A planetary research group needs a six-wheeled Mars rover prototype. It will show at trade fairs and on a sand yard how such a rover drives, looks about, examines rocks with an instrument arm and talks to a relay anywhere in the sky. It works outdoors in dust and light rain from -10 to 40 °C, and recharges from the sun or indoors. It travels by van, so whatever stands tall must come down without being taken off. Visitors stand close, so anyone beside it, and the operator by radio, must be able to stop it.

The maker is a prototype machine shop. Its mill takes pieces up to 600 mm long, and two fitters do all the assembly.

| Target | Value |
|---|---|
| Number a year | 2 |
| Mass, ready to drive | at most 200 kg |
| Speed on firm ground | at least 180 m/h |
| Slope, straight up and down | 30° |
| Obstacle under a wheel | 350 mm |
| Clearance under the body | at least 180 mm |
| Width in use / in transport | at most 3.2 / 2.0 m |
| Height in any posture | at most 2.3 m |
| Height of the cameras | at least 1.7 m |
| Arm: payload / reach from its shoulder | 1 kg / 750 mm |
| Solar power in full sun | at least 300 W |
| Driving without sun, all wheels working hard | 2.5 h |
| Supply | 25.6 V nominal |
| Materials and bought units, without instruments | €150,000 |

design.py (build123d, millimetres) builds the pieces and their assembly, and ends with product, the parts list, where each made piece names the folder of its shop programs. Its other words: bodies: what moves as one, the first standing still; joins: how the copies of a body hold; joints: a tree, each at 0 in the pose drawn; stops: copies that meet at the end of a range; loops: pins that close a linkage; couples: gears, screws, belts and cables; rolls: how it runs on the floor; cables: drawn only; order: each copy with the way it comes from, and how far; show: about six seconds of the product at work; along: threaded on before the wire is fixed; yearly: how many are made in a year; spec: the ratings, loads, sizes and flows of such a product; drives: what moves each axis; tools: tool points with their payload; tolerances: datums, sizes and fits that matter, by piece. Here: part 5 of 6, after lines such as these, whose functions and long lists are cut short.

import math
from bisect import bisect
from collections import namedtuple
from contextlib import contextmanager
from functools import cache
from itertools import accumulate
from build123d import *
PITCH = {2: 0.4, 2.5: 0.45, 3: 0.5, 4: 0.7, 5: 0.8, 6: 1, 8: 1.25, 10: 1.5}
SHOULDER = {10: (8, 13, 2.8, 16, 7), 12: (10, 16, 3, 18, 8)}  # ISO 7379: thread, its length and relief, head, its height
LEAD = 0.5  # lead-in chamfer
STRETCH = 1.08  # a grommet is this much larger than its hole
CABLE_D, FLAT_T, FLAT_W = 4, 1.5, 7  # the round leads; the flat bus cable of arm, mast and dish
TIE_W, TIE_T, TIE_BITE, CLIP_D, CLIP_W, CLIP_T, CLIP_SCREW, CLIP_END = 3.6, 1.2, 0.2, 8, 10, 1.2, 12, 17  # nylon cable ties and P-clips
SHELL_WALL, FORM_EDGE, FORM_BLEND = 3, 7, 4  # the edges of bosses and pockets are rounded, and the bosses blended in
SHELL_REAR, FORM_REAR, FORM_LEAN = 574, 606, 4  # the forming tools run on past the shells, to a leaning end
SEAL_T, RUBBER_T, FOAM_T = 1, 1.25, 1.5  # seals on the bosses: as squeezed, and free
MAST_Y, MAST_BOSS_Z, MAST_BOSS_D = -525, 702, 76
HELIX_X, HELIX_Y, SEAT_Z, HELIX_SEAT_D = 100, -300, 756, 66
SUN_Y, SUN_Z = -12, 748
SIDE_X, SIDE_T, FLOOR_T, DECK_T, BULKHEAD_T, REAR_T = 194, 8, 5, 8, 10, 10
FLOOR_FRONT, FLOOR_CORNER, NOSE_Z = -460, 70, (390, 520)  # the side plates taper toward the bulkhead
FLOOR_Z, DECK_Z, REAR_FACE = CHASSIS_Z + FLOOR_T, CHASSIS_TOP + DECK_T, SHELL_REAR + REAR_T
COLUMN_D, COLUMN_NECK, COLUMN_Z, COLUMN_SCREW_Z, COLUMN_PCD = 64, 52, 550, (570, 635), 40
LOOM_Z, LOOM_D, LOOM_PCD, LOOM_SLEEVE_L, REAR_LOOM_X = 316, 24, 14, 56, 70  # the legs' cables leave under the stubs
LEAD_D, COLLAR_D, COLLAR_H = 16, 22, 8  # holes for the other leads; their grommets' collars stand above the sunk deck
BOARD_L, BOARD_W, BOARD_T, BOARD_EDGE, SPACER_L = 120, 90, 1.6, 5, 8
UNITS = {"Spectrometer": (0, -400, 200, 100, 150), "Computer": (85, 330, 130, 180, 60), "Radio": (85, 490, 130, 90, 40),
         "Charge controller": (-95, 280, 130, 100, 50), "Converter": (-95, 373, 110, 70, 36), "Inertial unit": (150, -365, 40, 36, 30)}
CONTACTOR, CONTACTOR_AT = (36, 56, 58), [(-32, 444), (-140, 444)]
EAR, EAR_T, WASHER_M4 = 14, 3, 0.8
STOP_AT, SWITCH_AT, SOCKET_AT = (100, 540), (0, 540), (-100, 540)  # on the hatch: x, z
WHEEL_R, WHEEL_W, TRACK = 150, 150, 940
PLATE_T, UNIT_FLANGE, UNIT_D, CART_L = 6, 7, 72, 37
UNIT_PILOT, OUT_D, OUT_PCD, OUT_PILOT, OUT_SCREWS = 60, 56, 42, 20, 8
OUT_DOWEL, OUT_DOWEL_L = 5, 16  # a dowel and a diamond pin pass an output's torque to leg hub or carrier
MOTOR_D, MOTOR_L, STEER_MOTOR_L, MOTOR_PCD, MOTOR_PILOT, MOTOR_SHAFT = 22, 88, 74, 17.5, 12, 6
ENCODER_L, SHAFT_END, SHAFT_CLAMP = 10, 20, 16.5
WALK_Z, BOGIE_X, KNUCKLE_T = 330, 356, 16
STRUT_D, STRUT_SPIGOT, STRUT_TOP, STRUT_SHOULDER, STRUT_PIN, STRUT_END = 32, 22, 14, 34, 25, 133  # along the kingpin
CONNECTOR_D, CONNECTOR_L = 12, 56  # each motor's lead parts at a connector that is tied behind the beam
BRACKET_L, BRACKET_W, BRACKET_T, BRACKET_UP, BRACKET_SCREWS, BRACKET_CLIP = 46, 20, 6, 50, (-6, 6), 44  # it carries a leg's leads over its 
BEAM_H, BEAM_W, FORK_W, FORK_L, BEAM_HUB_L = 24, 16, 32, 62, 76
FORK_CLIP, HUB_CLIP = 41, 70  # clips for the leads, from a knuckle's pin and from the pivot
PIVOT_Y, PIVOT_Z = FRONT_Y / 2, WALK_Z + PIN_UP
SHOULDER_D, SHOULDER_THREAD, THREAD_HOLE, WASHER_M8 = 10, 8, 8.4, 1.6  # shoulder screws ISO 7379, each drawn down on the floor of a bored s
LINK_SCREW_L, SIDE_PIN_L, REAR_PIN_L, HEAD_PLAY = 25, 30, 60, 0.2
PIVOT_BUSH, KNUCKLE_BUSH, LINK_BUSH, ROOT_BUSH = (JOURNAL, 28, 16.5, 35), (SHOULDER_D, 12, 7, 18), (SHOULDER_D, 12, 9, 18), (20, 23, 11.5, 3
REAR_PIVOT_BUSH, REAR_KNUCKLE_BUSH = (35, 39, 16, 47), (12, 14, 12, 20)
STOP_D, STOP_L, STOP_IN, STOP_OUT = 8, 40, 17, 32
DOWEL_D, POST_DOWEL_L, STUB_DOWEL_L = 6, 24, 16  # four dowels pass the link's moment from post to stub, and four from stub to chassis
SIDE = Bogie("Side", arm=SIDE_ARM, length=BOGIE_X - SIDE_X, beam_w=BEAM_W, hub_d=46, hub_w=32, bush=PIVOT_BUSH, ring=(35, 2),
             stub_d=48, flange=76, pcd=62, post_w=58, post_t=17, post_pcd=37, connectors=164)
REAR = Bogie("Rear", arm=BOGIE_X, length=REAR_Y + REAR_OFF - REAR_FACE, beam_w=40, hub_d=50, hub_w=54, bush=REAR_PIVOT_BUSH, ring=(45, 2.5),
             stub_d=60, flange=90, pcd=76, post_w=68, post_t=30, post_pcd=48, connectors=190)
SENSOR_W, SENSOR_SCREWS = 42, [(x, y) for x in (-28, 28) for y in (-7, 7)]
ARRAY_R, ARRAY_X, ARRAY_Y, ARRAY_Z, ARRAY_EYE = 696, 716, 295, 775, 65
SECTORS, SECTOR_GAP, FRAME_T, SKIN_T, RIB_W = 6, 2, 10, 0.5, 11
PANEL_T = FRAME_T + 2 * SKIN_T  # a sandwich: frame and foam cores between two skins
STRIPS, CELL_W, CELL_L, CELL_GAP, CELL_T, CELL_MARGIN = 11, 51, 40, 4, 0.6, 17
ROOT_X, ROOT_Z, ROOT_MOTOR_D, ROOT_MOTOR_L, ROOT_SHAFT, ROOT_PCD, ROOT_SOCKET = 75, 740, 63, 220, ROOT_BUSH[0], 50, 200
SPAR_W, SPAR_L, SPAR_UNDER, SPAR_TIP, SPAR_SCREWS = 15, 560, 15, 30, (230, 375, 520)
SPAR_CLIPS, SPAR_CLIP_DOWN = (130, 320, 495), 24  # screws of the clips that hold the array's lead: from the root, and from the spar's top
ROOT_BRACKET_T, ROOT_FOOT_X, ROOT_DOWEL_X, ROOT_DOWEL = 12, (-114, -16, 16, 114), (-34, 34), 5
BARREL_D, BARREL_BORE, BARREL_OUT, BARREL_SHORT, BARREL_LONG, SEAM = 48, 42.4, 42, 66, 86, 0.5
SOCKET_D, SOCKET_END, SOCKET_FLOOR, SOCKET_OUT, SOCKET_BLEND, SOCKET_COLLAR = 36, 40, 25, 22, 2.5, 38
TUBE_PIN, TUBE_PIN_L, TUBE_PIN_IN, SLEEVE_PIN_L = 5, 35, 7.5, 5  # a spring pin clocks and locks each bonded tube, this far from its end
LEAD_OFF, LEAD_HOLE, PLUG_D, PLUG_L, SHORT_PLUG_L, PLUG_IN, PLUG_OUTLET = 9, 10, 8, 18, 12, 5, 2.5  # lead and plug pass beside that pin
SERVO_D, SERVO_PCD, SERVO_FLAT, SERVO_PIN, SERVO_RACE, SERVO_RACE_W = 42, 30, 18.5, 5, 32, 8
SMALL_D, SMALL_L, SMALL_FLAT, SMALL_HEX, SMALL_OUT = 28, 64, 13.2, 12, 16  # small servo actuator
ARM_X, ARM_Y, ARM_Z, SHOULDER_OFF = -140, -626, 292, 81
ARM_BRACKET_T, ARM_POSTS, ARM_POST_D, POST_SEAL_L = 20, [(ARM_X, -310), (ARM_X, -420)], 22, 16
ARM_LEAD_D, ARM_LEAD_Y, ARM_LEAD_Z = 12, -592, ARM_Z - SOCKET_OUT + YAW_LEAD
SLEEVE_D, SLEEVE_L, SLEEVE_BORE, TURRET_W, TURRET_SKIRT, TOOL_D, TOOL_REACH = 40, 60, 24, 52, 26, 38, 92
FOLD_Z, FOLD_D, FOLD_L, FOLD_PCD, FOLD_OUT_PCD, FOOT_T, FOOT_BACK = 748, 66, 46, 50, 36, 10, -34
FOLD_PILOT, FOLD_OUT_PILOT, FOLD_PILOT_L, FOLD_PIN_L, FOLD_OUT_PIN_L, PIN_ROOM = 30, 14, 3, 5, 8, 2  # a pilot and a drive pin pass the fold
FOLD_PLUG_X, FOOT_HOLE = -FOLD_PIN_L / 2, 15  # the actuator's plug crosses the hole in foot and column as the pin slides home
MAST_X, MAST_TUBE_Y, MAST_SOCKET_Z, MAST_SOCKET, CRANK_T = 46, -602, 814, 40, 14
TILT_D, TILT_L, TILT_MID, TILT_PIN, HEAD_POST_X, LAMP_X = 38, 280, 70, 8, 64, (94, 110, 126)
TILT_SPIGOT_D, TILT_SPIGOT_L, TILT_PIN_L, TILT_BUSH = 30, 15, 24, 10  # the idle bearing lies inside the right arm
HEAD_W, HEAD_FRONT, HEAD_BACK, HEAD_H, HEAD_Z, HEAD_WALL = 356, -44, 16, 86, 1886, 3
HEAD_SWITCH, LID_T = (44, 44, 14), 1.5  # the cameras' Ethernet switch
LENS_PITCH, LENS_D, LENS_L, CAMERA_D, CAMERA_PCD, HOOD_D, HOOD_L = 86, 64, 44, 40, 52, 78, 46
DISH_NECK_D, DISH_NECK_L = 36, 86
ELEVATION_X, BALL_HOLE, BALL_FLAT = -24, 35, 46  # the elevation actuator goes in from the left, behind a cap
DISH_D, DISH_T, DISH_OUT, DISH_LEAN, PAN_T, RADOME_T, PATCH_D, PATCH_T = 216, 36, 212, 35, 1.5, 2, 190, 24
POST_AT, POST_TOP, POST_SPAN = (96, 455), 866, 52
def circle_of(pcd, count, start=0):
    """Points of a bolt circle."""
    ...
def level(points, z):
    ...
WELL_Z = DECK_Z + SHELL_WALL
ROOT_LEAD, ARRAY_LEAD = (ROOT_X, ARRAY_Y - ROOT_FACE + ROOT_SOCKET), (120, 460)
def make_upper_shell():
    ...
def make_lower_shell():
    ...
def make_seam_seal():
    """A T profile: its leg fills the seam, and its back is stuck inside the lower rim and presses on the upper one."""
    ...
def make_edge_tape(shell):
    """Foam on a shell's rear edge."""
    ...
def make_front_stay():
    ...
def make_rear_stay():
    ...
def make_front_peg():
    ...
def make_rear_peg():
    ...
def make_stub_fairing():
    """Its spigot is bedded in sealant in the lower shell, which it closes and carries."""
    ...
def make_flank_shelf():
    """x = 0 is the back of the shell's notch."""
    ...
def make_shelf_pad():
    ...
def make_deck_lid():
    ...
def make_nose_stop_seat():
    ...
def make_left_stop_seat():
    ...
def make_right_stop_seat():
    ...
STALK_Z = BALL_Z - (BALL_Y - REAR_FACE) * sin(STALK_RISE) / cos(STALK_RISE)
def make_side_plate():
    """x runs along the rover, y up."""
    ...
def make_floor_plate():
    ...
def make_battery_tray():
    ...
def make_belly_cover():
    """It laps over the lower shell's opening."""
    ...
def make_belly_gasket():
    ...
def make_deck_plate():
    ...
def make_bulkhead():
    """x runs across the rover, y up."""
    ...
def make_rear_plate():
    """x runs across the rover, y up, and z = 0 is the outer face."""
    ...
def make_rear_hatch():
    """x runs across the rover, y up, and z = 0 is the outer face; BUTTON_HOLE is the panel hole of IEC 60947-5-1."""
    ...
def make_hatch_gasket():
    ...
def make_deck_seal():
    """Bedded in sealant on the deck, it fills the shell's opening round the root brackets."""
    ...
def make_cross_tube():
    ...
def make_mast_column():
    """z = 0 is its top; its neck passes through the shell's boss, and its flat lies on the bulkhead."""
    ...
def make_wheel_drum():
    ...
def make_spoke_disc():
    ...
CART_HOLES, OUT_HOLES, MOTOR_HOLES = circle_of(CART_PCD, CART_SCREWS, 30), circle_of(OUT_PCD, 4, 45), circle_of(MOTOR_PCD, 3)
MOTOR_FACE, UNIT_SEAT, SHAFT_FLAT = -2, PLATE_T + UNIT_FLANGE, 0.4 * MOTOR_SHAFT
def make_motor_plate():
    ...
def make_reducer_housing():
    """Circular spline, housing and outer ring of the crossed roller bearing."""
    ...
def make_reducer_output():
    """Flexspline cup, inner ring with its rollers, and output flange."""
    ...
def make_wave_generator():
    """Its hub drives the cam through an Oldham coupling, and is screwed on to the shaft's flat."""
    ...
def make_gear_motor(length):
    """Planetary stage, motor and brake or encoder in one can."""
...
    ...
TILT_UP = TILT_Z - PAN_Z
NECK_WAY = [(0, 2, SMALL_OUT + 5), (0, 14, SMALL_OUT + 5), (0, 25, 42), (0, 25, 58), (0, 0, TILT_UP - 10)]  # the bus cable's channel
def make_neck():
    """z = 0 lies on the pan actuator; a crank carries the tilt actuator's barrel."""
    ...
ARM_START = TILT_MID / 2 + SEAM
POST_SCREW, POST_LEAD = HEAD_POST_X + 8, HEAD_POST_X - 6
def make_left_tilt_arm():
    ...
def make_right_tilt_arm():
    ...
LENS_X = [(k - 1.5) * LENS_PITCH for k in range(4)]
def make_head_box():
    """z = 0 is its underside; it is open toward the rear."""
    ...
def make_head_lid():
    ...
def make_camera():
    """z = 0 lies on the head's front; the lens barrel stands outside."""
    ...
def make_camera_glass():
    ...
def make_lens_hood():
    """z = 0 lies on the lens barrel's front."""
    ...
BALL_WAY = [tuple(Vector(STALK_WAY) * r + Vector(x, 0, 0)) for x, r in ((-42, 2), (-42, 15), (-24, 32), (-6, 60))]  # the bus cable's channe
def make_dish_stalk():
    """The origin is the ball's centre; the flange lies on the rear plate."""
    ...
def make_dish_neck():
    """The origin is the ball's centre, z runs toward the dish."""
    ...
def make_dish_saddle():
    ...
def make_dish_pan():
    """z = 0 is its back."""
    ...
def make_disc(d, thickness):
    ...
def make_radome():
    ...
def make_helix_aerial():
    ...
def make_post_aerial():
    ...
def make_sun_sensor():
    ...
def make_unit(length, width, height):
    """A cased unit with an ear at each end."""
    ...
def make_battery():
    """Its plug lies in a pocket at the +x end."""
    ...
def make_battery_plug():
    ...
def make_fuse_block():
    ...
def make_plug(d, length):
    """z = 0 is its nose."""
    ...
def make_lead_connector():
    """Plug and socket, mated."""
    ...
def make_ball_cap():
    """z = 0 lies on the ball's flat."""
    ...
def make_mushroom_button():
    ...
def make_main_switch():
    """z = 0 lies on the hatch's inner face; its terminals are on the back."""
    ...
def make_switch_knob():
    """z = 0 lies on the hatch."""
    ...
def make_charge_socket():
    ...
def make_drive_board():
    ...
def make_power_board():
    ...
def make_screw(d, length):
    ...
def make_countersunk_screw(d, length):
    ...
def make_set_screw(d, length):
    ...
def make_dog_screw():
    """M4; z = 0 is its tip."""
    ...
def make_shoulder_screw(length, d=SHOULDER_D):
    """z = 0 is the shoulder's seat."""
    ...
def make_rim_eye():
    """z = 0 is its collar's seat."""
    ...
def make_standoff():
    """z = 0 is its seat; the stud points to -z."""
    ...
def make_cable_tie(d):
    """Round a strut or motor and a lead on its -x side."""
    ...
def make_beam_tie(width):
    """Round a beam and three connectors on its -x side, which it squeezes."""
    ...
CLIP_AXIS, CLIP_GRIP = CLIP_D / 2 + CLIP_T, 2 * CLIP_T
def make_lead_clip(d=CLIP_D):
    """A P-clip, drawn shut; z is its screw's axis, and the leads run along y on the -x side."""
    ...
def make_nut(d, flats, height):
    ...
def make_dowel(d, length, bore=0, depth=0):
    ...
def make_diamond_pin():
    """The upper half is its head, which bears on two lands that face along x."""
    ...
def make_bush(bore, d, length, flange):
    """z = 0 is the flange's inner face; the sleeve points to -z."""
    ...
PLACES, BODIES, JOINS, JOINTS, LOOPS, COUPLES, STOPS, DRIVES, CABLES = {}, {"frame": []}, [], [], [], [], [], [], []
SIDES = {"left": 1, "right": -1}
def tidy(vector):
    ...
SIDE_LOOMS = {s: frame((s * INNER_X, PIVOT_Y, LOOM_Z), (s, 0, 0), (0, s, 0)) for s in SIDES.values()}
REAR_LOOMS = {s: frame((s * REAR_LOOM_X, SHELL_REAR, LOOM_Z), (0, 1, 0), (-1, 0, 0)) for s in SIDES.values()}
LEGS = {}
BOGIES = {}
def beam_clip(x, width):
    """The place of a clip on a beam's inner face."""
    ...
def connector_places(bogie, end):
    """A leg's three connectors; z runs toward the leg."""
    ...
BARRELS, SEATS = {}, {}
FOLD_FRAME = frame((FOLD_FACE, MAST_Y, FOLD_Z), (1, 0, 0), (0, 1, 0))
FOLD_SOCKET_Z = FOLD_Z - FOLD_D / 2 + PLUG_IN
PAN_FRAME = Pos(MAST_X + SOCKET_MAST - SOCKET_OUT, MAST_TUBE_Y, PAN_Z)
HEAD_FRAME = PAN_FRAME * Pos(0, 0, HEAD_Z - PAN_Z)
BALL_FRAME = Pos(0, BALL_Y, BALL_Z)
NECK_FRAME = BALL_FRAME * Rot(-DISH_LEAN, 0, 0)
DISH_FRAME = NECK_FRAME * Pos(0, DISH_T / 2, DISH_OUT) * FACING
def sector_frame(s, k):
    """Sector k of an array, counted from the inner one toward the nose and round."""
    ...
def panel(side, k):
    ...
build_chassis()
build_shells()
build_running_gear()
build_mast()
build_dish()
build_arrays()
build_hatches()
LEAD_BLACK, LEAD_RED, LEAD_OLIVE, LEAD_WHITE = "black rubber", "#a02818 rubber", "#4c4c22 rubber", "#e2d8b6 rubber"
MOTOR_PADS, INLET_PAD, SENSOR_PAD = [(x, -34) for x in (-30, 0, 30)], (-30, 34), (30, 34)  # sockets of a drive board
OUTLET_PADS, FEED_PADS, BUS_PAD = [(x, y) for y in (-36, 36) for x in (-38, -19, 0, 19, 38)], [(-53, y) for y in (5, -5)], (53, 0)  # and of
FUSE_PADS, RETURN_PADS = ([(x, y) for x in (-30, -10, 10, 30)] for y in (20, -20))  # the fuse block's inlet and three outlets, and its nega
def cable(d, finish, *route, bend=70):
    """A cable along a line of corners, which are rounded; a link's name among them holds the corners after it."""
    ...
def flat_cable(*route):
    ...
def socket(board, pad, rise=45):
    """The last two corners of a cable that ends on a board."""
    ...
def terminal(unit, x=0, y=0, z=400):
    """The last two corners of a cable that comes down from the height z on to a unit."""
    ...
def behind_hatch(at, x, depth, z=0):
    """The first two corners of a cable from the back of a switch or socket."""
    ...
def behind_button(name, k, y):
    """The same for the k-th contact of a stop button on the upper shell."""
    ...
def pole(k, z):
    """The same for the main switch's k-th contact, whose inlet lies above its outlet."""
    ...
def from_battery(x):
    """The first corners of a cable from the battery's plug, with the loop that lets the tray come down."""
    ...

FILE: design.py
def loom(s, bogie, k, out):
    """Corners of the k-th cable through a loom hole, from `out` beyond its mouth to the inside."""
    place, length, legs = (SIDE_LOOMS[s], LOOM_SLEEVE_L, 2) if bogie is SIDE else (REAR_LOOMS[s], REAR_T, 1)
    u, v, _ = loom_leads(legs)[k]
    x, y, z = inside = point(place, u, v, -30 - 5 * k)
    return [*(point(place, u, v, along) for along in (length + out, length, 0)), inside, *([(x, PIVOT_Y + 56, z), (x, PIVOT_Y + 56, 440)] if bogie is SIDE else [(x, y, 400)])]

def wire_leg(name, s, y, lugs, end, bogie_name):
    """Its three leads run close to the steering and walking axes and then behind the beam, where the wheel can't come."""
    place, bogie, _ = BOGIES[bogie_name]
    kingpin, tail, beam_body = LEGS[name] * KINGPIN_FRAME, MOTOR_FACE - MOTOR_L, f"{bogie_name} beam"
    clip_x, _, clip_z = point(BRACKET_FRAME, BRACKET_CLIP, 0, BRACKET_T / 2 + CLIP_AXIS)

    def at(x, along, z):
        return s * x, y + lugs * along, z

    walk_tail, wheel_tail, on_strut, on_motor = WALK_FACE - tail + ENCODER_L, WHEEL_FACE + tail, -STRUT_D / 2 - 2.1, WALK_Z + MOTOR_D / 2 + 2.1
    routes = [
        (LEAD_BLACK, [f"{name} knuckle", *(at(walk_tail + x, 0, z) for x, z in ((0, WALK_Z), (16, WALK_Z), (16, 356), (-12, 356), (-36, on_motor), (-66, on_motor))), at(388, -22, clip_z)]),
        (LEAD_OLIVE, [f"{name} strut", point(kingpin, z=STRUT_END + MOTOR_FACE - STEER_MOTOR_L), point(kingpin, z=STRUT_LEAD), point(kingpin, -40, 0, STRUT_LEAD), at(294, 0, WALK_Z),
                      f"{name} knuckle", at(295, -22, 358)]),
        (LEAD_OLIVE, [f"{name} carrier", at(wheel_tail, 0, WHEEL_R), at(wheel_tail - 26, 0, WHEEL_R),
                      f"{name} strut", *(point(kingpin, x, 0, z) for x, z in ((-51, 195), (-51, 112), (on_strut, TIE_Z + 17), (on_strut, TIE_Z - 17), (-48, 52))), at(288, 0, WALK_Z),
                      f"{name} knuckle", at(290, -22, 358)])]
    for k, ((finish, route), (u, v), pair) in enumerate(zip(routes, circle_of(CLIP_D - CABLE_D + LEAD, 3, 60)[::-1], connector_places(bogie, end))):
        def clipped(x, width):
            return [point(place * beam_clip(end * (x + more), width), v - CLIP_SCREW, 0, CLIP_AXIS - u) for more in (12, -12)]

        to_beam = [at(clip_x + u, 16, clip_z + v), beam_body, *clipped(bogie.arm - FORK_CLIP, FORK_W)] if bogie is SIDE else [at(clip_x + u, 22, clip_z + v), at(268, 20 + u, 352 + v), beam_body]
        cable(CABLE_D, finish, *route, at(clip_x + u, -22, clip_z + v), *to_beam, *(point(place * pair, z=CONNECTOR_L + z) for z in (7, 0)), bend=18)
        plug, sag = socket(name, MOTOR_PADS[k]), point(place, end * (44 - v), -48, -bogie.beam_w / 2 - 14 + u)
        cable(CABLE_D, finish, beam_body, *(point(place * pair, z=z) for z in (0, -15)), *clipped(HUB_CLIP - 6, bogie.beam_w), sag,
              "frame", *loom(s, bogie, 5 - k if bogie is SIDE and end > 0 else k, 24), (*plug[0][:2], 440), *plug)


def wire_running_gear():
    for name, (place, bogie, legs) in BOGIES.items():
        for leg in legs:
            wire_leg(*leg, name)
        (board, s, *_), out = legs[0], bogie.hub_w / 2 + 6
        plug = socket(board, SENSOR_PAD, 60)
        cable(3, LEAD_BLACK, f"{name} beam", point(place, 0, -SENSOR_W / 2, out), point(place, 0, -48, out), "frame", *loom(s, bogie, 6 if bogie is SIDE else 3, 24), (*plug[0][:2], 440), *plug)


def from_cup(place, end, hole):
    """Corners of a cable from the plug at a barrel's end, along the actuator's flat if need be, and out through the hole at z = `hole`."""
    s = math.copysign(1, end)
    z = end + s * (PLUG_OUTLET - BARREL_END)
    way_out = [(16, z), (SOCKET_FLOOR, hole + 2 * s)] if abs(z - hole) < LEAD_HOLE else [(SERVO_FLAT + 1.1, z), (SERVO_FLAT + 1.1, hole), (SOCKET_FLOOR + 5, hole)]
    return [point(place, x, 0, z) for x, z in [(PLUG_D / 2, z), *way_out]]


TAIL_OUTLET, TIP_OUTLET = SMALL_TAIL - PLUG_OUTLET, SMALL_OUT + PLUG_OUTLET  # where the cables leave a small actuator's plugs
IN_GROOVE = GROOVE_R - 1.1


def wire_arm(feed):
    run = FLOOR_FRONT - 18
    flat_cable(*feed, (ARM_X + 20, -370, 470), (ARM_X, run, 370), (ARM_X, run, ARM_LEAD_Z), *from_cup(*BARRELS["shoulder yaw"][0])[-2::-1])
    for start, end, body in (("shoulder yaw", "shoulder pitch", "shoulder"), ("shoulder pitch", "elbow", "upper arm"), ("elbow", "wrist", "forearm")):
        flat_cable(body, *from_cup(*BARRELS[start][1]), *from_cup(*BARRELS[end][0])[::-1])
    turret = SEATS["turret"]
    flat_cable("wrist", *from_cup(*BARRELS["wrist"][1]), *(point(turret, -x, 0, TAIL_OUTLET) for x in (LEAD_OFF + 1, PLUG_D / 2)))
    for along in TOOL_WAYS:
        flat_cable("turret", *(point(turret, *at) for at in tool_way(along)), point(turret, *(Vector(along) * (TOOL_REACH - 50))))


def wire_mast(feed):
    for d, x, start in ((4, FOLD_PLUG_X - 1.5, feed), (3, FOLD_PLUG_X + 2, terminal("Computer", 0, -60, 600)[::-1])):  # power and CAN; Ethernet
        cable(d, LEAD_BLACK, *start, (x, -420, 480), (x, MAST_Y, 480), (x, MAST_Y, FOLD_SOCKET_Z - PLUG_L))
    (lower, upper), beside = BARRELS["mast elbow"], MAST_TUBE_Y + LEAD_OFF
    flat_cable("lower mast", point(FOLD_FRAME, z=FOLD_L + FOLD_PILOT_L - PLUG_IN + PLUG_L), (MAST_X, MAST_Y, FOLD_Z), (MAST_X, beside, FOLD_Z + 12), (MAST_X, beside, MAST_SOCKET_Z), *from_cup(*lower)[::-1])
    flat_cable("upper mast", *from_cup(*upper), *(point(SEATS["head pan"], x, 0, TAIL_OUTLET) for x in (LEAD_OFF + 1, PLUG_D / 2)))
    tilt, back = PAN_FRAME * Pos(0, 0, TILT_UP), HEAD_FRONT + 28
    flat_cable("neck", point(PAN_FRAME, 0, PLUG_D / 2, TIP_OUTLET), *(point(PAN_FRAME, *at) for at in NECK_WAY[1:-1]), point(tilt, 1, 0, -IN_GROOVE),
               *(point(tilt, ARM_START + TAIL_OUTLET, 0, -z) for z in (IN_GROOVE, PLUG_D / 2)))
    port_x, port_y = HEAD_SWITCH[0] / 2, HEAD_BACK - HEAD_SWITCH[2] + 2.5
    flat_cable("head", point(tilt, ARM_START + TIP_OUTLET, 0, PLUG_D / 2), point(HEAD_FRAME, POST_LEAD, 2, 27), point(HEAD_FRAME, port_x, port_y, 27))
    for x in LENS_X:
        z = HEAD_H / 2 + (12 if abs(x) > LENS_PITCH else 0)
        cable(3, LEAD_BLACK, "head", point(HEAD_FRAME, math.copysign(port_x, x), port_y, z), point(HEAD_FRAME, x, port_y, z), point(HEAD_FRAME, x, back, z))
    for s, x in [(s, x) for s in (-1, 1) for x in LAMP_X]:
        cable(2.5, LEAD_RED, "head", point(HEAD_FRAME, s * LENS_X[2], back, 30), point(HEAD_FRAME, s * POST_LEAD, -2, 30), point(tilt, s * POST_LEAD, -2, 8), point(tilt, s * (POST_LEAD + 5), -7, 8),
              point(tilt, s * x, -7, 8), point(tilt, s * x, -7.2, 1))


def wire_dish(feed):
    for x, start in ((-FLAT_T / 2, feed), (FLAT_T / 2, terminal("Computer", -20, 70, 580)[::-1])):  # power and CAN; Ethernet
        flat_cable(*start, (x, SHELL_REAR - 40, STALK_Z - 8), (x, REAR_FACE + 6, STALK_Z - 8), *(point(BALL_FRAME * Pos(x, 0, 0), *at) for at in BALL_WAY[::-1]))
    tail, riser, top = ELEVATION_X - TAIL_OUTLET, LEAD_OFF + 1, DISH_NECK_L + TAIL_OUTLET
    flat_cable("dish neck", *(point(NECK_FRAME, x, 0, z) for x, z in ((tail, PLUG_D / 2), (tail, IN_GROOVE), (riser + 2, IN_GROOVE), (PLUG_D / 2, top))))
    flat_cable("dish", point(NECK_FRAME, z=DISH_NECK_L + SMALL_OUT + PLUG_OUT), point(DISH_FRAME, 0, -PATCH_D / 2, DISH_T / 2))


def wire_arrays():
    top, under, beside = PANEL_T + CELL_T, CLIP_SCREW - SPAR_CLIP_DOWN, (SPAR_W + CABLE_D) / 2 + CLIP_T
    turn = ROOT_X + SPAR_CLIPS[0] - 40  # from here a loop over the deck lets the array rise
    for k, (side, s) in enumerate(SIDES.items()):
        place, motor, (x, y) = sector_frame(s, 0), (s * ROOT_LEAD[0], ROOT_LEAD[1]), (s * ARRAY_LEAD[0], ARRAY_LEAD[1])
        cable(4, LEAD_BLACK, (*motor, ROOT_Z - ROOT_TAIL_R + ROOT_PLUG_IN - ROOT_PLUG_L), (*motor, 420), *socket("roots", MOTOR_PADS[1 - k], 60))
        cable(4, LEAD_WHITE, f"{side} array", point(place, 106, 0, top + 2), point(place, 0, 0, top + 3), point(place, 0, -beside * s, under), (s * turn, ARRAY_Y + beside, ARRAY_Z + under),
              "frame", (s * turn, y - 100, ROOT_Z + 15), (s * (turn + 55), y - 20, ROOT_Z + 15), (x, y, ROOT_Z + 15), (x, y, 600), *pole(0, 14 - 5 * k)[::-1], bend=40)
        for j in range(1, SECTORS):
            near, far = sector_frame(s, j - 1), sector_frame(s, j)
            bends = [(84, 30, top + 3)] if j % 2 else [(54, 20, top + 4), (38, 8, 2)]  # each jumper crosses near its hinge's axis, if need be through the eye
            cable(3, LEAD_WHITE, panel(side, j - 1), *(point(near, x, s * y, z) for x, y, z in [(106, 22, top + 1.5), *bends]),
                  panel(side, j), *(point(far, x, -s * y, z) for x, y, z in [*bends[::-1], (106, 22, top + 1.5)]))


def wire_body():
    feeds = [socket("power", pad, 75 + 6 * k)[::-1] for k, pad in enumerate(OUTLET_PADS)]
    for board, feed in zip(["roots", *LEGS], feeds):
        cable(6, LEAD_BLACK, *feed, *socket(board, INLET_PAD, 70))
    wire_arm(feeds[7])
    wire_mast(feeds[8])
    wire_dish(feeds[9])
    cable(8, LEAD_RED, *from_battery(-12), *socket("fuses", FUSE_PADS[0], 70))
    cable(8, LEAD_BLACK, *from_battery(-2), *socket("fuses", RETURN_PADS[0], 80))
    cable(6, LEAD_RED, *socket("fuses", FUSE_PADS[1], 55)[::-1], *terminal(1, 8, -18))
    cable(6, LEAD_RED, *terminal(1, -8, -18, 380)[::-1], *terminal(0, 8, -18, 380))
    cable(6, LEAD_RED, *terminal(0, -8, -18)[::-1], *socket("power", FEED_PADS[0], 50))
    cable(6, LEAD_BLACK, *socket("fuses", RETURN_PADS[1], 50)[::-1], *socket("power", FEED_PADS[1], 50))
    cable(5, LEAD_RED, *socket("fuses", FUSE_PADS[2])[::-1], *terminal("Charge controller", 0, -20, 430))
    cable(4, LEAD_RED, *socket("fuses", FUSE_PADS[3])[::-1], (-70, 455, 552), *pole(3, 12)[::-1])
    cable(4, LEAD_RED, *pole(3, -12), *terminal("Converter", 0, -20, 430))
    for d, unit, k in ((5, "Charge controller", 2), (4, "Converter", 3)):
        cable(d, LEAD_BLACK, *socket("fuses", RETURN_PADS[k], 57)[::-1], *terminal(unit, 12, -20, 430))
    cable(5, LEAD_BLACK, *behind_hatch(SOCKET_AT, 0, 26), (-60, 450, 545), *pole(1, 12)[::-1])
    for k, x in ((0, -45), (1, 20)):
        cable(5, LEAD_BLACK, *pole(k, -12), *terminal("Charge controller", x, 30, 470))
    for unit, x, z in (("Computer", -30, 390), ("Radio", -10, 380), ("Spectrometer", 30, 620)):
        cable(4, LEAD_BLACK, *terminal("Converter", x, 20, z)[::-1], *terminal(unit, -40, 0, z))
    for unit, y, z in (("Radio", 70, 380), ("Inertial unit", -70, 420), ("Spectrometer", -40, 630)):
        cable(4, LEAD_BLACK, *terminal("Computer", 30, y, z)[::-1], *terminal(unit, 0, 0, z))
    cable(4, LEAD_BLACK, *terminal("Computer", -40, -70, 390)[::-1], *socket("power", BUS_PAD, 100))
    for k in (0, 1):
        cable(3, LEAD_RED, *behind_hatch(STOP_AT, 10 * k - 5, 48), *terminal(k, 0, 18, 480))
        cable(3, LEAD_RED, *pole(2, 24 * k - 12), *from_battery(7 + 6 * k)[::-1])
        cable(3, LEAD_RED, *terminal("Radio", 10 * k - 25, -30, 640)[::-1], *behind_button("Left", k, -4)[::-1])
        for side, x in (("Left", 60 + 10 * k), ("Right", -60 - 10 * k)):  # through the bulkhead's window to the nose
            cable(3, LEAD_RED, *behind_button(side, k, 4), (x, -440, 485), (x, -540, 485), *behind_button("Nose", k, math.copysign(4, x))[::-1])
        cable(3, LEAD_RED, *behind_button("Right", k, -4), *terminal(k, 10, 18, 590))
    for k, (x, y, z) in enumerate([(s * HELIX_X, HELIX_Y, SEAT_Z + SEAL_T - 14) for s in (-1, 1)] + level([(0, y) for y in POST_AT], WELL_Z)):
        cable(4, LEAD_BLACK, (x, y, z), (x, y, z - 20), (x, y, 630 - 6 * k), *terminal("Radio", 12 * k - 10, 28, 630 - 6 * k))
    cable(4, LEAD_BLACK, (0, SUN_Y, SUN_Z + SEAL_T - 14), (0, SUN_Y, 610), *terminal("Computer", 0, 0, 610))


wire_running_gear()
wire_arrays()
wire_body()


def copies(piece, shape):
    return [place * shape for place in PLACES[piece]]


if __name__ == "__main__":
    assembly = Compound(children=[
        *copies("Upper shell", make_upper_shell()),  # Upper shell
        *copies("Lower shell", make_lower_shell()),  # Lower shell
        *copies("Front stay", make_front_stay()),  # Front stay
        *copies("Rear stay", make_rear_stay()),  # Rear stay
        *copies("Front peg", make_front_peg()),  # Front peg
        *copies("Rear peg", make_rear_peg()),  # Rear peg
        *copies("Stub fairing", make_stub_fairing()),  # Stub fairing
        *copies("Flank shelf", make_flank_shelf()),  # Flank shelf
        *copies("Shelf pad", make_shelf_pad()),  # Shelf pad
        *copies("Deck lid", make_deck_lid()),  # Deck lid
        *copies("Nose stop seat", make_nose_stop_seat()),  # Nose stop seat
        *copies("Left stop seat", make_left_stop_seat()),  # Left stop seat
        *copies("Right stop seat", make_right_stop_seat()),  # Right stop seat
        *copies("Floor plate", make_floor_plate()),  # Floor plate
        *copies("Side plate", make_side_plate()),  # Side plate
        *copies("Deck plate", make_deck_plate()),  # Deck plate
        *copies("Bulkhead", make_bulkhead()),  # Bulkhead
        *copies("Rear plate", make_rear_plate()),  # Rear plate
        *copies("Rear hatch", make_rear_hatch()),  # Rear hatch
        *copies("Hatch gasket", make_hatch_gasket()),  # Hatch gasket
        *copies("Deck seal", make_deck_seal()),  # Deck seal
        *copies("Battery tray", make_battery_tray()),  # Battery tray
        *copies("Belly cover", make_belly_cover()),  # Belly cover
        *copies("Belly gasket", make_belly_gasket()),  # Belly gasket
        *copies("Cross tube", make_cross_tube()),  # Cross tube
        *copies("Mast column", make_mast_column()),  # Mast column
        *copies("Drive board", make_drive_board()),  # Drive board
        *copies("Power board", make_power_board()),  # Power board
        *copies("Wheel drum", make_wheel_drum()),  # Wheel drum
        *copies("Spoke disc", make_spoke_disc()),  # Spoke disc
        *copies("Motor plate", make_motor_plate()),  # Motor plate
        *copies("Side knuckle", make_side_knuckle()),  # Side knuckle
        *copies("Mirrored knuckle", make_mirrored_knuckle()),  # Mirrored knuckle
        *copies("Rear knuckle", make_rear_knuckle()),  # Rear knuckle
        *copies("Lead bracket", make_lead_bracket()),  # Lead bracket
        *copies("Leg hub", make_leg_hub()),  # Leg hub
        *copies("Hub cap", make_hub_cap()),  # Hub cap
        *copies("Strut", make_strut()),  # Strut
        *copies("Wheel carrier", make_wheel_carrier()),  # Wheel carrier
        *copies("Side beam", make_side_beam()),  # Side beam
        *copies("Rear beam", make_rear_beam()),  # Rear beam
        *copies("Side link", make_side_link()),  # Side link
        *copies("Rear link", make_rear_link()),  # Rear link
        *copies("Side stub", make_side_stub()),  # Side stub
        *copies("Rear stub", make_rear_stub()),  # Rear stub
        *copies("Link post", make_link_post()),  # Link post
        *copies("Rear link post", make_rear_link_post()),  # Rear link post
        *copies("Axle washer", make_axle_washer()),  # Axle washer
        *copies("Sector frame", make_sector_frame()),  # Sector frame
        *copies("Sector core", make_sector_core()),  # Sector core
        *copies("Sector skin", make_sector_skin()),  # Sector skin
        *copies("Split ledge", make_split_ledge()),  # Split ledge
        *copies("Hub plate", make_hub_plate()),  # Hub plate
        *copies("Root spar", make_root_spar()),  # Root spar
        *copies("Root hub", make_root_hub()),  # Root hub
        *copies("Rest post", make_rest_post()),  # Rest post
        *copies("Root motor bracket", make_root_motor_bracket()),  # Root motor bracket
        *copies("Root bearing bracket", make_root_bearing_bracket()),  # Root bearing bracket
        *copies("Prop", make_prop()),  # Prop
        *copies("Prop tip", make_prop_tip()),  # Prop tip
        *copies("Arm bracket", make_arm_bracket()),  # Arm bracket
        *copies("Arm post", make_arm_post()),  # Arm post
        *copies("Yaw barrel", make_yaw_barrel()),  # Yaw barrel
        *copies("Shoulder barrel", make_shoulder_barrel()),  # Shoulder barrel
        *copies("Short barrel", make_short_barrel()),  # Short barrel
        *copies("Mast barrel", make_mast_barrel()),  # Mast barrel
        *copies("Output barrel", make_output_barrel()),  # Output barrel
        *copies("Barrel cap", make_barrel_cap()),  # Barrel cap
        *copies("Shoulder tube", make_shoulder_tube()),  # Shoulder tube
        *copies("Shoulder clamp", make_shoulder_clamp()),  # Shoulder clamp
        *copies("Upper arm tube", make_upper_arm_tube()),  # Upper arm tube
        *copies("Forearm tube", make_forearm_tube()),  # Forearm tube
        *copies("Turret sleeve", make_turret_sleeve()),  # Turret sleeve
        *copies("Turret", make_turret()),  # Turret
        *copies("Small hub", make_small_hub()),  # Small hub
        *copies("Mast foot", make_mast_foot()),  # Mast foot
        *copies("Mast crank", make_mast_crank()),  # Mast crank
        *copies("Lower mast tube", make_lower_mast_tube()),  # Lower mast tube
        *copies("Upper mast tube", make_upper_mast_tube()),  # Upper mast tube
        *copies("Pan sleeve", make_pan_sleeve()),  # Pan sleeve
        *copies("Neck", make_neck()),  # Neck
        *copies("Left tilt arm", make_left_tilt_arm()),  # Left tilt arm
        *copies("Right tilt arm", make_right_tilt_arm()),  # Right tilt arm
        *copies("Head box", make_head_box()),  # Head box
        *copies("Head lid", make_head_lid()),  # Head lid
        *copies("Lens hood", make_lens_hood()),  # Lens hood
        *copies("Dish stalk", make_dish_stalk()),  # Dish stalk
        *copies("Dish neck", make_dish_neck()),  # Dish neck
        *copies("Dish saddle", make_dish_saddle()),  # Dish saddle
        *copies("Dish pan", make_dish_pan()),  # Dish pan
        *copies("Radome", make_radome()),  # Radome
        *copies("Black output barrel", make_output_barrel()),  # Black output barrel
        *copies("Black barrel cap", make_barrel_cap()),  # Black barrel cap
        *copies("Reducer housing", make_reducer_housing()),  # Reducer housing
        *copies("Reducer output", make_reducer_output()),  # Reducer output
        *copies("Wave generator", make_wave_generator()),  # Wave generator
        *copies("Drive motor", make_gear_motor(MOTOR_L)),  # Drive motor
        *copies("Drive motor shaft", make_gear_motor_shaft()),  # Drive motor shaft
        *copies("Walking motor", make_gear_motor(MOTOR_L)),  # Walking motor
        *copies("Walking motor shaft", make_gear_motor_shaft()),  # Walking motor shaft
        *copies("Walking encoder", make_walking_encoder()),  # Walking encoder
        *copies("Steering motor", make_gear_motor(STEER_MOTOR_L)),  # Steering motor
        *copies("Steering motor shaft", make_gear_motor_shaft()),  # Steering motor shaft
        *copies("Root motor", make_root_motor()),  # Root motor
        *copies("Root motor shaft", make_root_shaft()),  # Root motor shaft
        *copies("Long servo", make_servo_case(BARREL_LONG)),  # Long servo
        *copies("Long servo shaft", make_servo_shaft()),  # Long servo shaft
        *copies("Short servo", make_servo_case(BARREL_SHORT)),  # Short servo
        *copies("Short servo shaft", make_servo_shaft()),  # Short servo shaft
        *copies("Small servo", make_small_case()),  # Small servo
        *copies("Small servo shaft", make_small_shaft()),  # Small servo shaft
        *copies("Fold servo", make_fold_case()),  # Fold servo
        *copies("Fold servo output", make_fold_output()),  # Fold servo output
        *copies("Servo plug", make_plug(PLUG_D, PLUG_L)),  # Servo plug
        *copies("Short plug", make_plug(PLUG_D, SHORT_PLUG_L)),  # Short plug
        *copies("Root plug", make_plug(CONNECTOR_D, ROOT_PLUG_L)),  # Root plug
        *copies("Lead connector", make_lead_connector()),  # Lead connector
        *copies("Pivot bush", make_bush(*PIVOT_BUSH)),  # Pivot bush
        *copies("Rear pivot bush", make_bush(*REAR_PIVOT_BUSH)),  # Rear pivot bush
        *copies("Thrust washer", make_thrust_washer(SIDE)),  # Thrust washer
        *copies("Rear thrust washer", make_thrust_washer(REAR)),  # Rear thrust washer
        *copies("Knuckle bush", make_bush(*KNUCKLE_BUSH)),  # Knuckle bush
        *copies("Rear knuckle bush", make_bush(*REAR_KNUCKLE_BUSH)),  # Rear knuckle bush
        *copies("Link bush", make_bush(*LINK_BUSH)),  # Link bush
        *copies("Root bush", make_bush(*ROOT_BUSH)),  # Root bush
        *copies("Side pin", make_shoulder_screw(SIDE_PIN_L)),  # Side pin
        *copies("Rear pin", make_shoulder_screw(REAR_PIN_L, REAR_PIN_D)),  # Rear pin
        *copies("Strut pin", make_dowel(6, 50, 3.6, 50)),  # Strut pin
        *copies("Tube pin", make_dowel(TUBE_PIN, TUBE_PIN_L, 3, TUBE_PIN_L)),  # Tube pin
        *copies("Sleeve pin", make_dowel(TUBE_PIN, SLEEVE_PIN_L, 3, SLEEVE_PIN_L)),  # Sleeve pin
        *copies("Root dowel", make_dowel(ROOT_DOWEL, 2 * DECK_T)),  # Root dowel
        *copies("Output dowel", make_dowel(OUT_DOWEL, OUT_DOWEL_L)),  # Output dowel
        *copies("Diamond pin", make_diamond_pin()),  # Diamond pin
        *copies("Stub dowel", make_dowel(DOWEL_D, STUB_DOWEL_L)),  # Stub dowel
        *copies("Post dowel", make_dowel(DOWEL_D, POST_DOWEL_L)),  # Post dowel
        *copies("Stop pin", make_dowel(STOP_D, STOP_L)),  # Stop pin
        *copies("Tilt pin", make_dowel(TILT_PIN, TILT_PIN_L)),  # Tilt pin
        *copies("Tilt bush", make_ring(TILT_BUSH, TILT_PIN + 0.04, TILT_BUSH)),  # Tilt bush
        *copies("Link screw", make_shoulder_screw(LINK_SCREW_L)),  # Link screw
        *copies("Leaf screw", make_countersunk_screw(3, 10)),  # Leaf screw
        *copies("Tray standoff", make_standoff()),  # Tray standoff
        *copies("Nut M4", make_nut(4, 7, 3.2)),  # Nut M4
        *copies("Nut M8", make_nut(8, 13, 6.8)),  # Nut M8
        *copies("Aerial nut", make_nut(12, 18, 6)),  # Aerial nut
        *copies("Button nut", make_nut(22, 27, 5)),  # Button nut
        *copies("Socket nut", make_nut(20, 24, 4)),  # Socket nut
        *copies("Mushroom button", make_mushroom_button()),  # Mushroom button

        *copies("Main switch", make_main_switch()),  # Main switch
        *copies("Switch knob", make_switch_knob()),  # Switch knob
        *copies("Charge socket", make_charge_socket()),  # Charge socket
        *copies("Board spacer", make_ring(6, 3.2, SPACER_L)),  # Board spacer
        *copies("Aerial seal", make_ring(48, 12.2, RUBBER_T)),  # Aerial seal
        *copies("Mast seal", make_ring(FOLD_D, COLUMN_NECK + 0.2, FOAM_T)),  # Mast seal
        *copies("Seam seal", make_seam_seal()),  # Seam seal
        *copies("Upper edge tape", make_edge_tape(make_upper_shell())),  # Upper edge tape
        *copies("Lower edge tape", make_edge_tape(make_lower_shell())),  # Lower edge tape
        *copies("Post seal", make_ring(ARM_POST_D + 2.8, ARM_POST_D, POST_SEAL_L)),  # Post seal
        *copies("Lead seal", make_lead_seal(ARM_LEAD_D + 1.5, 20)),  # Lead seal
        *copies("Aerial washer", make_ring(37, 13, 3)),  # Aerial washer
        *copies("Washer M4", make_ring(9, 4.3, WASHER_M4)),  # Washer M4
        *copies("Washer M5", make_ring(10, 5.3, 1)),  # Washer M5
        *copies("Washer M8", make_ring(16, 8.4, WASHER_M8)),  # Washer M8
        *copies("Dish grommet", make_lead_seal(round(LEAD_D * STRETCH, 1), REAR_T, 2)),  # Dish grommet
        *copies("Ball cap", make_ball_cap()),  # Ball cap
        *copies("Loom sleeve", make_grommet(LOOM_D, LOOM_SLEEVE_L, loom_leads(2))),  # Loom sleeve
        *copies("Loom grommet", make_grommet(LOOM_D, REAR_T, loom_leads(1)[:3])),  # Loom grommet
        *copies("Sensor grommet", make_grommet(LOOM_D, REAR_T, loom_leads(1))),  # Sensor grommet
        *copies("Lead grommet", make_grommet(LEAD_D, DECK_T + SHELL_WALL, collar=True)),  # Lead grommet
        *copies("Cable grip", make_grommet(STRUT_LEAD_D, 4)),  # Cable grip
        *copies("Cable tie", make_cable_tie(STRUT_D)),  # Cable tie
        *copies("Motor tie", make_cable_tie(MOTOR_D)),  # Motor tie
        *copies("Side beam tie", make_beam_tie(SIDE.beam_w)),  # Side beam tie
        *copies("Rear beam tie", make_beam_tie(REAR.beam_w)),  # Rear beam tie
        *copies("Lead clip", make_lead_clip()),  # Lead clip
        *copies("Spar clip", make_lead_clip(CABLE_D)),  # Spar clip
        *copies("Pivot sensor", make_pivot_sensor()),  # Pivot sensor
        *copies("Sensor magnet", make_sensor_magnet()),  # Sensor magnet
        *copies("Hinge outer leaf", make_hinge_leaf(1)),  # Hinge outer leaf
        *copies("Hinge inner leaf", make_hinge_leaf(-1)),  # Hinge inner leaf
        *copies("Latch base", make_latch_plate(True)),  # Latch base
        *copies("Latch tongue", make_latch_tongue()),  # Latch tongue
        *copies("Latch keeper", make_latch_plate(False)),  # Latch keeper
        *copies("Rim eye", make_rim_eye()),  # Rim eye
        *copies("Cell field", make_cell_field()),  # Cell field
        *copies("Tool head", make_tool_head()),  # Tool head
        *copies("Camera", make_camera()),  # Camera
        *copies("Camera glass", make_camera_glass()),  # Camera glass
        *copies("Ethernet switch", make_unit(*HEAD_SWITCH)),  # Ethernet switch
        *copies("Lamp", make_disc(9, 11)),  # Lamp
        *copies("Patch antenna", make_disc(PATCH_D, PATCH_T)),  # Patch antenna
        *copies("Helix aerial", make_helix_aerial()),  # Helix aerial
        *copies("Post aerial", make_post_aerial()),  # Post aerial
        *copies("Sun sensor", make_sun_sensor()),  # Sun sensor
        *copies("Battery", make_battery()),  # Battery
        *copies("Battery plug", make_battery_plug()),  # Battery plug
        *copies("Fuse block", make_fuse_block()),  # Fuse block
        *copies("Spectrometer", make_unit(*UNITS["Spectrometer"][2:])),  # Spectrometer
        *copies("Computer", make_unit(*UNITS["Computer"][2:])),  # Computer
        *copies("Radio", make_unit(*UNITS["Radio"][2:])),  # Radio
        *copies("Charge controller", make_unit(*UNITS["Charge controller"][2:])),  # Charge controller
        *copies("Converter", make_unit(*UNITS["Converter"][2:])),  # Converter
        *copies("Inertial unit", make_unit(*UNITS["Inertial unit"][2:])),  # Inertial unit
        *copies("Contactor", make_unit(*CONTACTOR)),  # Contactor
        *copies("Insert M3", make_insert(3)),  # Insert M3
        *copies("Insert M4", make_insert(4)),  # Insert M4
        *copies("Insert M5", make_insert(5)),  # Insert M5
        *copies("Screw M2x6", make_screw(2, 6)),  # Screw M2x6
        *copies("Screw M2x10", make_screw(2, 10)),  # Screw M2x10
        *copies("Screw M3x8", make_screw(3, 8)),  # Screw M3x8
        *copies("Screw M3x10", make_screw(3, 10)),  # Screw M3x10
        *copies("Screw M3x14", make_screw(3, 14)),  # Screw M3x14
        *copies("Screw M3x25", make_screw(3, 25)),  # Screw M3x25
        *copies("Screw M4x8", make_screw(4, 8)),  # Screw M4x8
        *copies("Screw M4x10", make_screw(4, 10)),  # Screw M4x10
        *copies("Screw M4x12", make_screw(4, 12)),  # Screw M4x12
        *copies("Screw M4x16", make_screw(4, 16)),  # Screw M4x16
        *copies("Screw M4x20", make_screw(4, 20)),  # Screw M4x20
        *copies("Screw M4x40", make_screw(4, 40)),  # Screw M4x40
        *copies("Screw M5x10", make_screw(5, 10)),  # Screw M5x10
        *copies("Screw M5x12", make_screw(5, 12)),  # Screw M5x12
        *copies("Screw M5x14", make_screw(5, 14)),  # Screw M5x14
        *copies("Screw M5x16", make_screw(5, 16)),  # Screw M5x16
        *copies("Screw M5x20", make_screw(5, 20)),  # Screw M5x20
        *copies("Screw M5x30", make_screw(5, 30)),  # Screw M5x30
        *copies("Screw M5x35", make_screw(5, 35)),  # Screw M5x35
        *copies("Screw M5x40", make_screw(5, 40)),  # Screw M5x40
        *copies("Screw M6x18", make_screw(6, 18)),  # Screw M6x18
        *copies("Screw M6x20", make_screw(6, 20)),  # Screw M6x20
        *copies("Screw M6x30", make_screw(6, 30)),  # Screw M6x30
        *copies("Screw M8x20", make_screw(8, 20)),  # Screw M8x20
        *copies("Screw M8x25", make_screw(8, 25)),  # Screw M8x25
        *copies("Set screw M3x5", make_set_screw(3, 5)),  # Set screw M3x5
        *copies("Dog screw", make_dog_screw()),  # Dog screw
    ])


def made(folder, material, finish):
    return {"folder": folder, "material": material, "finish": finish}


def bought(name, material, finish, grams, threads=None):
    return {"bought": name, "material": material, "finish": finish, "grams": grams, **({"threads": threads} if threads else {})}


def tapped(d, starts, depth, pitch=None):
    return [{"male": False, "d": d, "pitch": pitch or PITCH[d], "from": tidy(at), "to": tidy((at[0], at[1], at[2] + depth))} for at in starts]


def cross_thread(d, z, start, end):
    return [{"male": False, "d": d, "pitch": PITCH[d], "from": [start, 0, z], "to": [end, 0, z]}]


def stud(d, pitch, start, end):
    return [{"male": True, "d": d, "pitch": pitch, "from": [0, 0, start], "to": [0, 0, end]}]


ORANGE, BLACK, IVORY, CREAM = "#e4480f paint", "black paint", "#e6d5b4 paint", "#e2d8b6 paint"
BARE, BRIGHT, HARD, DARK = "aluminium", "#b4ad98 anodised aluminium", "#857d60 anodised aluminium", "black anodised aluminium"
REDUCER = "high-torque strain wave reducer unit 20, 160 to 1, 52 N m rated, 64 mean, 120 peak, 191 momentary, with Oldham hub, crossed roller output bearing and lip seal"
DRIVE_MOTOR = "planetary gear motor 22 mm, 24 V 25 W, 14 to 1, 570 rpm, 0.23 N m, with encoder and spring-applied brake"
WALKING_MOTOR = "planetary gear motor 22 mm, 24 V 25 W, 35 to 1, 229 rpm, 0.52 N m, with spring-applied brake and batteryless multi-turn absolute encoder, RS-485"
STEERING_MOTOR = "planetary gear motor 22 mm, 24 V 12 W, 29 to 1, 275 rpm, 0.2 N m, with batteryless multi-turn absolute encoder, RS-485"
ROOT_MOTOR = "planetary gear motor 63 mm, 24 V 20 W, 0.35 rpm, 100 N m, with spring-applied brake and batteryless multi-turn absolute encoder, RS-485"
BARREL_SERVO = "built to order, with brake, encoder, CAN driver, an output can on a crossed roller bearing for 45 N m of tilt, and the bus wired through"
LONG_SERVO = "servo actuator 42 x 109, planetary 1300 to 1, 24 V 25 W, 30 N m rated, 45 N m peak, " + BARREL_SERVO
SHORT_SERVO = "servo actuator 42 x 89, planetary 800 to 1, 24 V 15 W, 17 N m rated, 25 N m peak, " + BARREL_SERVO
SMALL_SERVO = "servo actuator 28 x 64, planetary 900 to 1, 24 V 5 W, 4 N m, built to order, with a 12 mm hexagon shaft on paired bearings, encoder, CAN driver, and the bus wired through"
FOLD_SERVO = "servo actuator 66 x 46, planetary 15 to 1 and strain wave 160 to 1, 24 V 20 W, 40 N m, with crossed roller bearing, a pilot and a hardened drive pin at each end, brake, encoder, CAN driver, and the bus wired through"
PANEL_HINGE = "butt hinge 56 x 28 x 2.5"
TURN_LATCH = "turn latch 56 x 12 with a friction pivot"
PACK = "LiFePO4 battery pack 25.6 V 70 Ah, with protection, a 100 W heater that the charger feeds, a cut-out that bars charging until the cells are at 5 C, thermistor, 60 A fuse, and a keyed plug for power and its remote on/off input"
CAMERA = "camera with 64 mm lens, 24 V 3 W, Ethernet, with a switched lamp output of 0.2 A"
SHOULDER_STUD = {d: stud(thread, PITCH[thread], -relief, -length) for d, (thread, length, relief, *_) in SHOULDER.items()}

PIECES = {
    "Upper shell": made("upper_shell", "ABS", ORANGE),
    "Lower shell": made("lower_shell", "ABS", ORANGE),
    "Front stay": made("front_stay", "PA12", "white plastic"),
    "Rear stay": made("rear_stay", "PA12", "white plastic"),
    "Front peg": made("front_peg", "PA12", "white plastic"),
    "Rear peg": made("rear_peg", "PA12", "white plastic"),
    "Stub fairing": made("stub_fairing", "PA12", ORANGE),
    "Flank shelf": made("flank_shelf", "PA12", ORANGE),
    "Shelf pad": made("shelf_pad", "rubber EPDM", "#2b2a20 rubber"),
    "Deck lid": made("deck_lid", "PA12", ORANGE),
    "Nose stop seat": made("nose_stop_seat", "PA12", "#f0c010 paint"),
    "Left stop seat": made("left_stop_seat", "PA12", "#f0c010 paint"),
    "Right stop seat": made("right_stop_seat", "PA12", "#f0c010 paint"),
    "Floor plate": made("floor_plate", "aluminium 6061-T6", BARE),
    "Side plate": made("side_plate", "aluminium 6061-T6", BARE),
    "Deck plate": made("deck_plate", "aluminium 6061-T6", BARE),
    "Bulkhead": made("bulkhead", "aluminium 6061-T6", BARE),
    "Rear plate": made("rear_plate", "aluminium 6061-T6", BLACK),
    "Rear hatch": made("rear_hatch", "aluminium 5052-H32", BLACK),
    "Hatch gasket": made("hatch_gasket", "foam", "black rubber"),
    "Deck seal": made("deck_seal", "rubber EPDM", "black rubber"),
    "Battery tray": made("battery_tray", "aluminium 6061-T6", BARE),
    "Belly cover": made("belly_cover", "ABS", ORANGE),
    "Belly gasket": made("belly_gasket", "foam", "black rubber"),
    "Cross tube": made("cross_tube", "aluminium 6061-T6", BARE),
    "Mast column": made("mast_column", "aluminium 6061-T6", BARE),
    "Drive board": made("drive_board", "FR4", "green plastic"),
    "Power board": made("power_board", "FR4", "green plastic"),
    "Wheel drum": made("wheel_drum", "aluminium 7075-T6", HARD),
    "Spoke disc": made("spoke_disc", "aluminium 7075-T6", HARD),
    "Motor plate": made("motor_plate", "aluminium 6061-T6", BRIGHT),
    "Side knuckle": made("side_knuckle", "aluminium 7075-T6", BRIGHT),
    "Mirrored knuckle": made("mirrored_knuckle", "aluminium 7075-T6", BRIGHT),
    "Rear knuckle": made("rear_knuckle", "aluminium 7075-T6", BRIGHT),
    "Lead bracket": made("lead_bracket", "aluminium 6061-T6", BRIGHT),
    "Leg hub": made("leg_hub", "aluminium 7075-T6", BRIGHT),
    "Hub cap": made("hub_cap", "aluminium 6061-T6", BRIGHT),
    "Strut": made("strut", "aluminium 7075-T6", BRIGHT),
    "Wheel carrier": made("wheel_carrier", "aluminium 7075-T6", HARD),
    "Side beam": made("side_beam", "aluminium 7075-T6", BRIGHT),
    "Rear beam": made("rear_beam", "aluminium 7075-T6", BRIGHT),
    "Side link": made("side_link", "stainless steel 304", "stainless steel"),
    "Rear link": made("rear_link", "stainless steel 304", "stainless steel"),
    "Side stub": made("side_stub", "aluminium 7075-T6", DARK),
    "Rear stub": made("rear_stub", "aluminium 7075-T6", DARK),
    "Link post": made("link_post", "aluminium 7075-T6", BRIGHT),
    "Rear link post": made("rear_link_post", "aluminium 7075-T6", BRIGHT),
    "Axle washer": made("axle_washer", "stainless steel 303", "stainless steel"),
    "Sector frame": made("sector_frame", "aluminium 6061-T6", CREAM),
    "Sector core": made("sector_core", "foam", "white plastic"),
    "Sector skin": made("sector_skin", "aluminium 5052-H32", CREAM),
    "Split ledge": made("split_ledge", "aluminium 6061-T6", CREAM),
    "Hub plate": made("hub_plate", "aluminium 6061-T6", CREAM),
    "Root spar": made("root_spar", "aluminium 7075-T6", ORANGE),
    "Root hub": made("root_hub", "aluminium 7075-T6", BRIGHT),
    "Rest post": made("rest_post", "aluminium 6061-T6", ORANGE),
    "Root motor bracket": made("root_motor_bracket", "aluminium 6061-T6", ORANGE),
    "Root bearing bracket": made("root_bearing_bracket", "aluminium 6061-T6", ORANGE),
    "Prop": made("prop", "mild steel S235", BLACK),
    "Prop tip": made("prop_tip", "mild steel S235", BLACK),
    "Arm bracket": made("arm_bracket", "aluminium 6061-T6", ORANGE),
    "Arm post": made("arm_post", "aluminium 6061-T6", BARE),
    "Yaw barrel": made("yaw_barrel", "aluminium 7075-T6", BLACK),
    "Shoulder barrel": made("shoulder_barrel", "aluminium 7075-T6", IVORY),
    "Short barrel": made("short_barrel", "aluminium 7075-T6", IVORY),
    "Mast barrel": made("mast_barrel", "aluminium 7075-T6", BLACK),
    "Output barrel": made("output_barrel", "aluminium 7075-T6", IVORY),
    "Barrel cap": made("barrel_cap", "aluminium 6061-T6", IVORY),
    "Shoulder tube": made("shoulder_tube", "aluminium 6061-T6", IVORY),
    "Shoulder clamp": made("shoulder_clamp", "aluminium 6061-T6", IVORY),
    "Upper arm tube": made("upper_arm_tube", "aluminium 6061-T6", IVORY),
    "Forearm tube": made("forearm_tube", "aluminium 6061-T6", IVORY),
    "Turret sleeve": made("turret_sleeve", "aluminium 6061-T6", IVORY),
    "Turret": made("turret", "PA12", IVORY),
    "Small hub": made("small_hub", "stainless steel 303", "stainless steel"),
    "Mast foot": made("mast_foot", "aluminium 6061-T6", BLACK),
    "Mast crank": made("mast_crank", "aluminium 6061-T6", BLACK),
    "Lower mast tube": made("lower_mast_tube", "aluminium 6061-T6", BLACK),
    "Upper mast tube": made("upper_mast_tube", "aluminium 6061-T6", BLACK),
    "Pan sleeve": made("pan_sleeve", "aluminium 6061-T6", BLACK),
    "Neck": made("neck", "PA12", BLACK),
    "Left tilt arm": made("left_tilt_arm", "PA12", BLACK),
    "Right tilt arm": made("right_tilt_arm", "PA12", BLACK),
    "Head box": made("head_box", "PA12", BLACK),
    "Head lid": made("head_lid", "aluminium 5052-H32", BLACK),
    "Lens hood": made("lens_hood", "aluminium 6061-T6", BLACK),
    "Dish stalk": made("dish_stalk", "PA12", IVORY),
    "Dish neck": made("dish_neck", "PA12", IVORY),
    "Dish saddle": made("dish_saddle", "PA12", IVORY),
    "Dish pan": made("dish_pan", "aluminium 5052-H32", IVORY),
    "Radome": made("radome", "ABS", IVORY),
    "Black output barrel": made("output_barrel", "aluminium 7075-T6", BLACK),
    "Black barrel cap": made("barrel_cap", "aluminium 6061-T6", BLACK),
    "Reducer housing": bought(REDUCER, "alloy steel", "bright steel", 400),
    "Reducer output": bought(REDUCER, "alloy steel", "bright steel", 230, tapped(5, level(circle_of(OUT_PCD, OUT_SCREWS), CART_L), -10)),
    "Wave generator": bought(REDUCER, "bearing steel", "bright steel", 80, cross_thread(3, SHAFT_CLAMP, 8, MOTOR_SHAFT / 2)),
    "Drive motor": bought(DRIVE_MOTOR, "steel", "bright steel", 215, tapped(2, level(MOTOR_HOLES, MOTOR_FACE), -5)),
    "Drive motor shaft": bought(DRIVE_MOTOR, "steel", "bright steel", 8),
    "Walking motor": bought(WALKING_MOTOR, "steel", "bright steel", 220, tapped(2, level(MOTOR_HOLES, MOTOR_FACE), -5)),
    "Walking motor shaft": bought(WALKING_MOTOR, "steel", "bright steel", 8),
    "Walking encoder": bought(WALKING_MOTOR, "aluminium", "black paint", 12),
    "Steering motor": bought(STEERING_MOTOR, "steel", "bright steel", 150, tapped(2, level(MOTOR_HOLES, MOTOR_FACE), -5)),
    "Steering motor shaft": bought(STEERING_MOTOR, "steel", "bright steel", 8),
    "Root motor": bought(ROOT_MOTOR, "steel", "black paint", 2900, tapped(5, level(ROOT_MOTOR_HOLES, 0), -11)),
    "Root motor shaft": bought(ROOT_MOTOR, "steel", "bright steel", 270),
    "Long servo": bought(LONG_SERVO, "steel", "bright steel", 560, tapped(4, level(SERVO_HOLES, BARREL_END - BARREL_LONG), 6.5)),
    "Long servo shaft": bought(LONG_SERVO, "steel", "bright steel", 270, tapped(4, level(SERVO_HOLES, BARREL_OUT - BARREL_END), -6.5)),
    "Short servo": bought(SHORT_SERVO, "steel", "bright steel", 400, tapped(4, level(SERVO_HOLES, BARREL_END - BARREL_SHORT), 6.5)),
    "Short servo shaft": bought(SHORT_SERVO, "steel", "bright steel", 270, tapped(4, level(SERVO_HOLES, BARREL_OUT - BARREL_END), -6.5)),
    "Small servo": bought(SMALL_SERVO, "steel", "black paint", 165),
    "Small servo shaft": bought(SMALL_SERVO, "steel", "bright steel", 20, cross_thread(4, HUB_CLAMP, SMALL_HEX / 2, -0.5)),
    "Fold servo": bought(FOLD_SERVO, "aluminium", "black paint", 520, tapped(4, level(circle_of(FOLD_PCD, 4, 45), 0), 10.5)),
    "Fold servo output": bought(FOLD_SERVO, "steel", "blackened steel", 200, tapped(4, level(circle_of(FOLD_OUT_PCD, 4, 45), FOLD_L), -10)),
    "Servo plug": bought("keyed push-pull plug 8 mm, for power, CAN and Ethernet, 5 A", "brass", "nickel", 4),
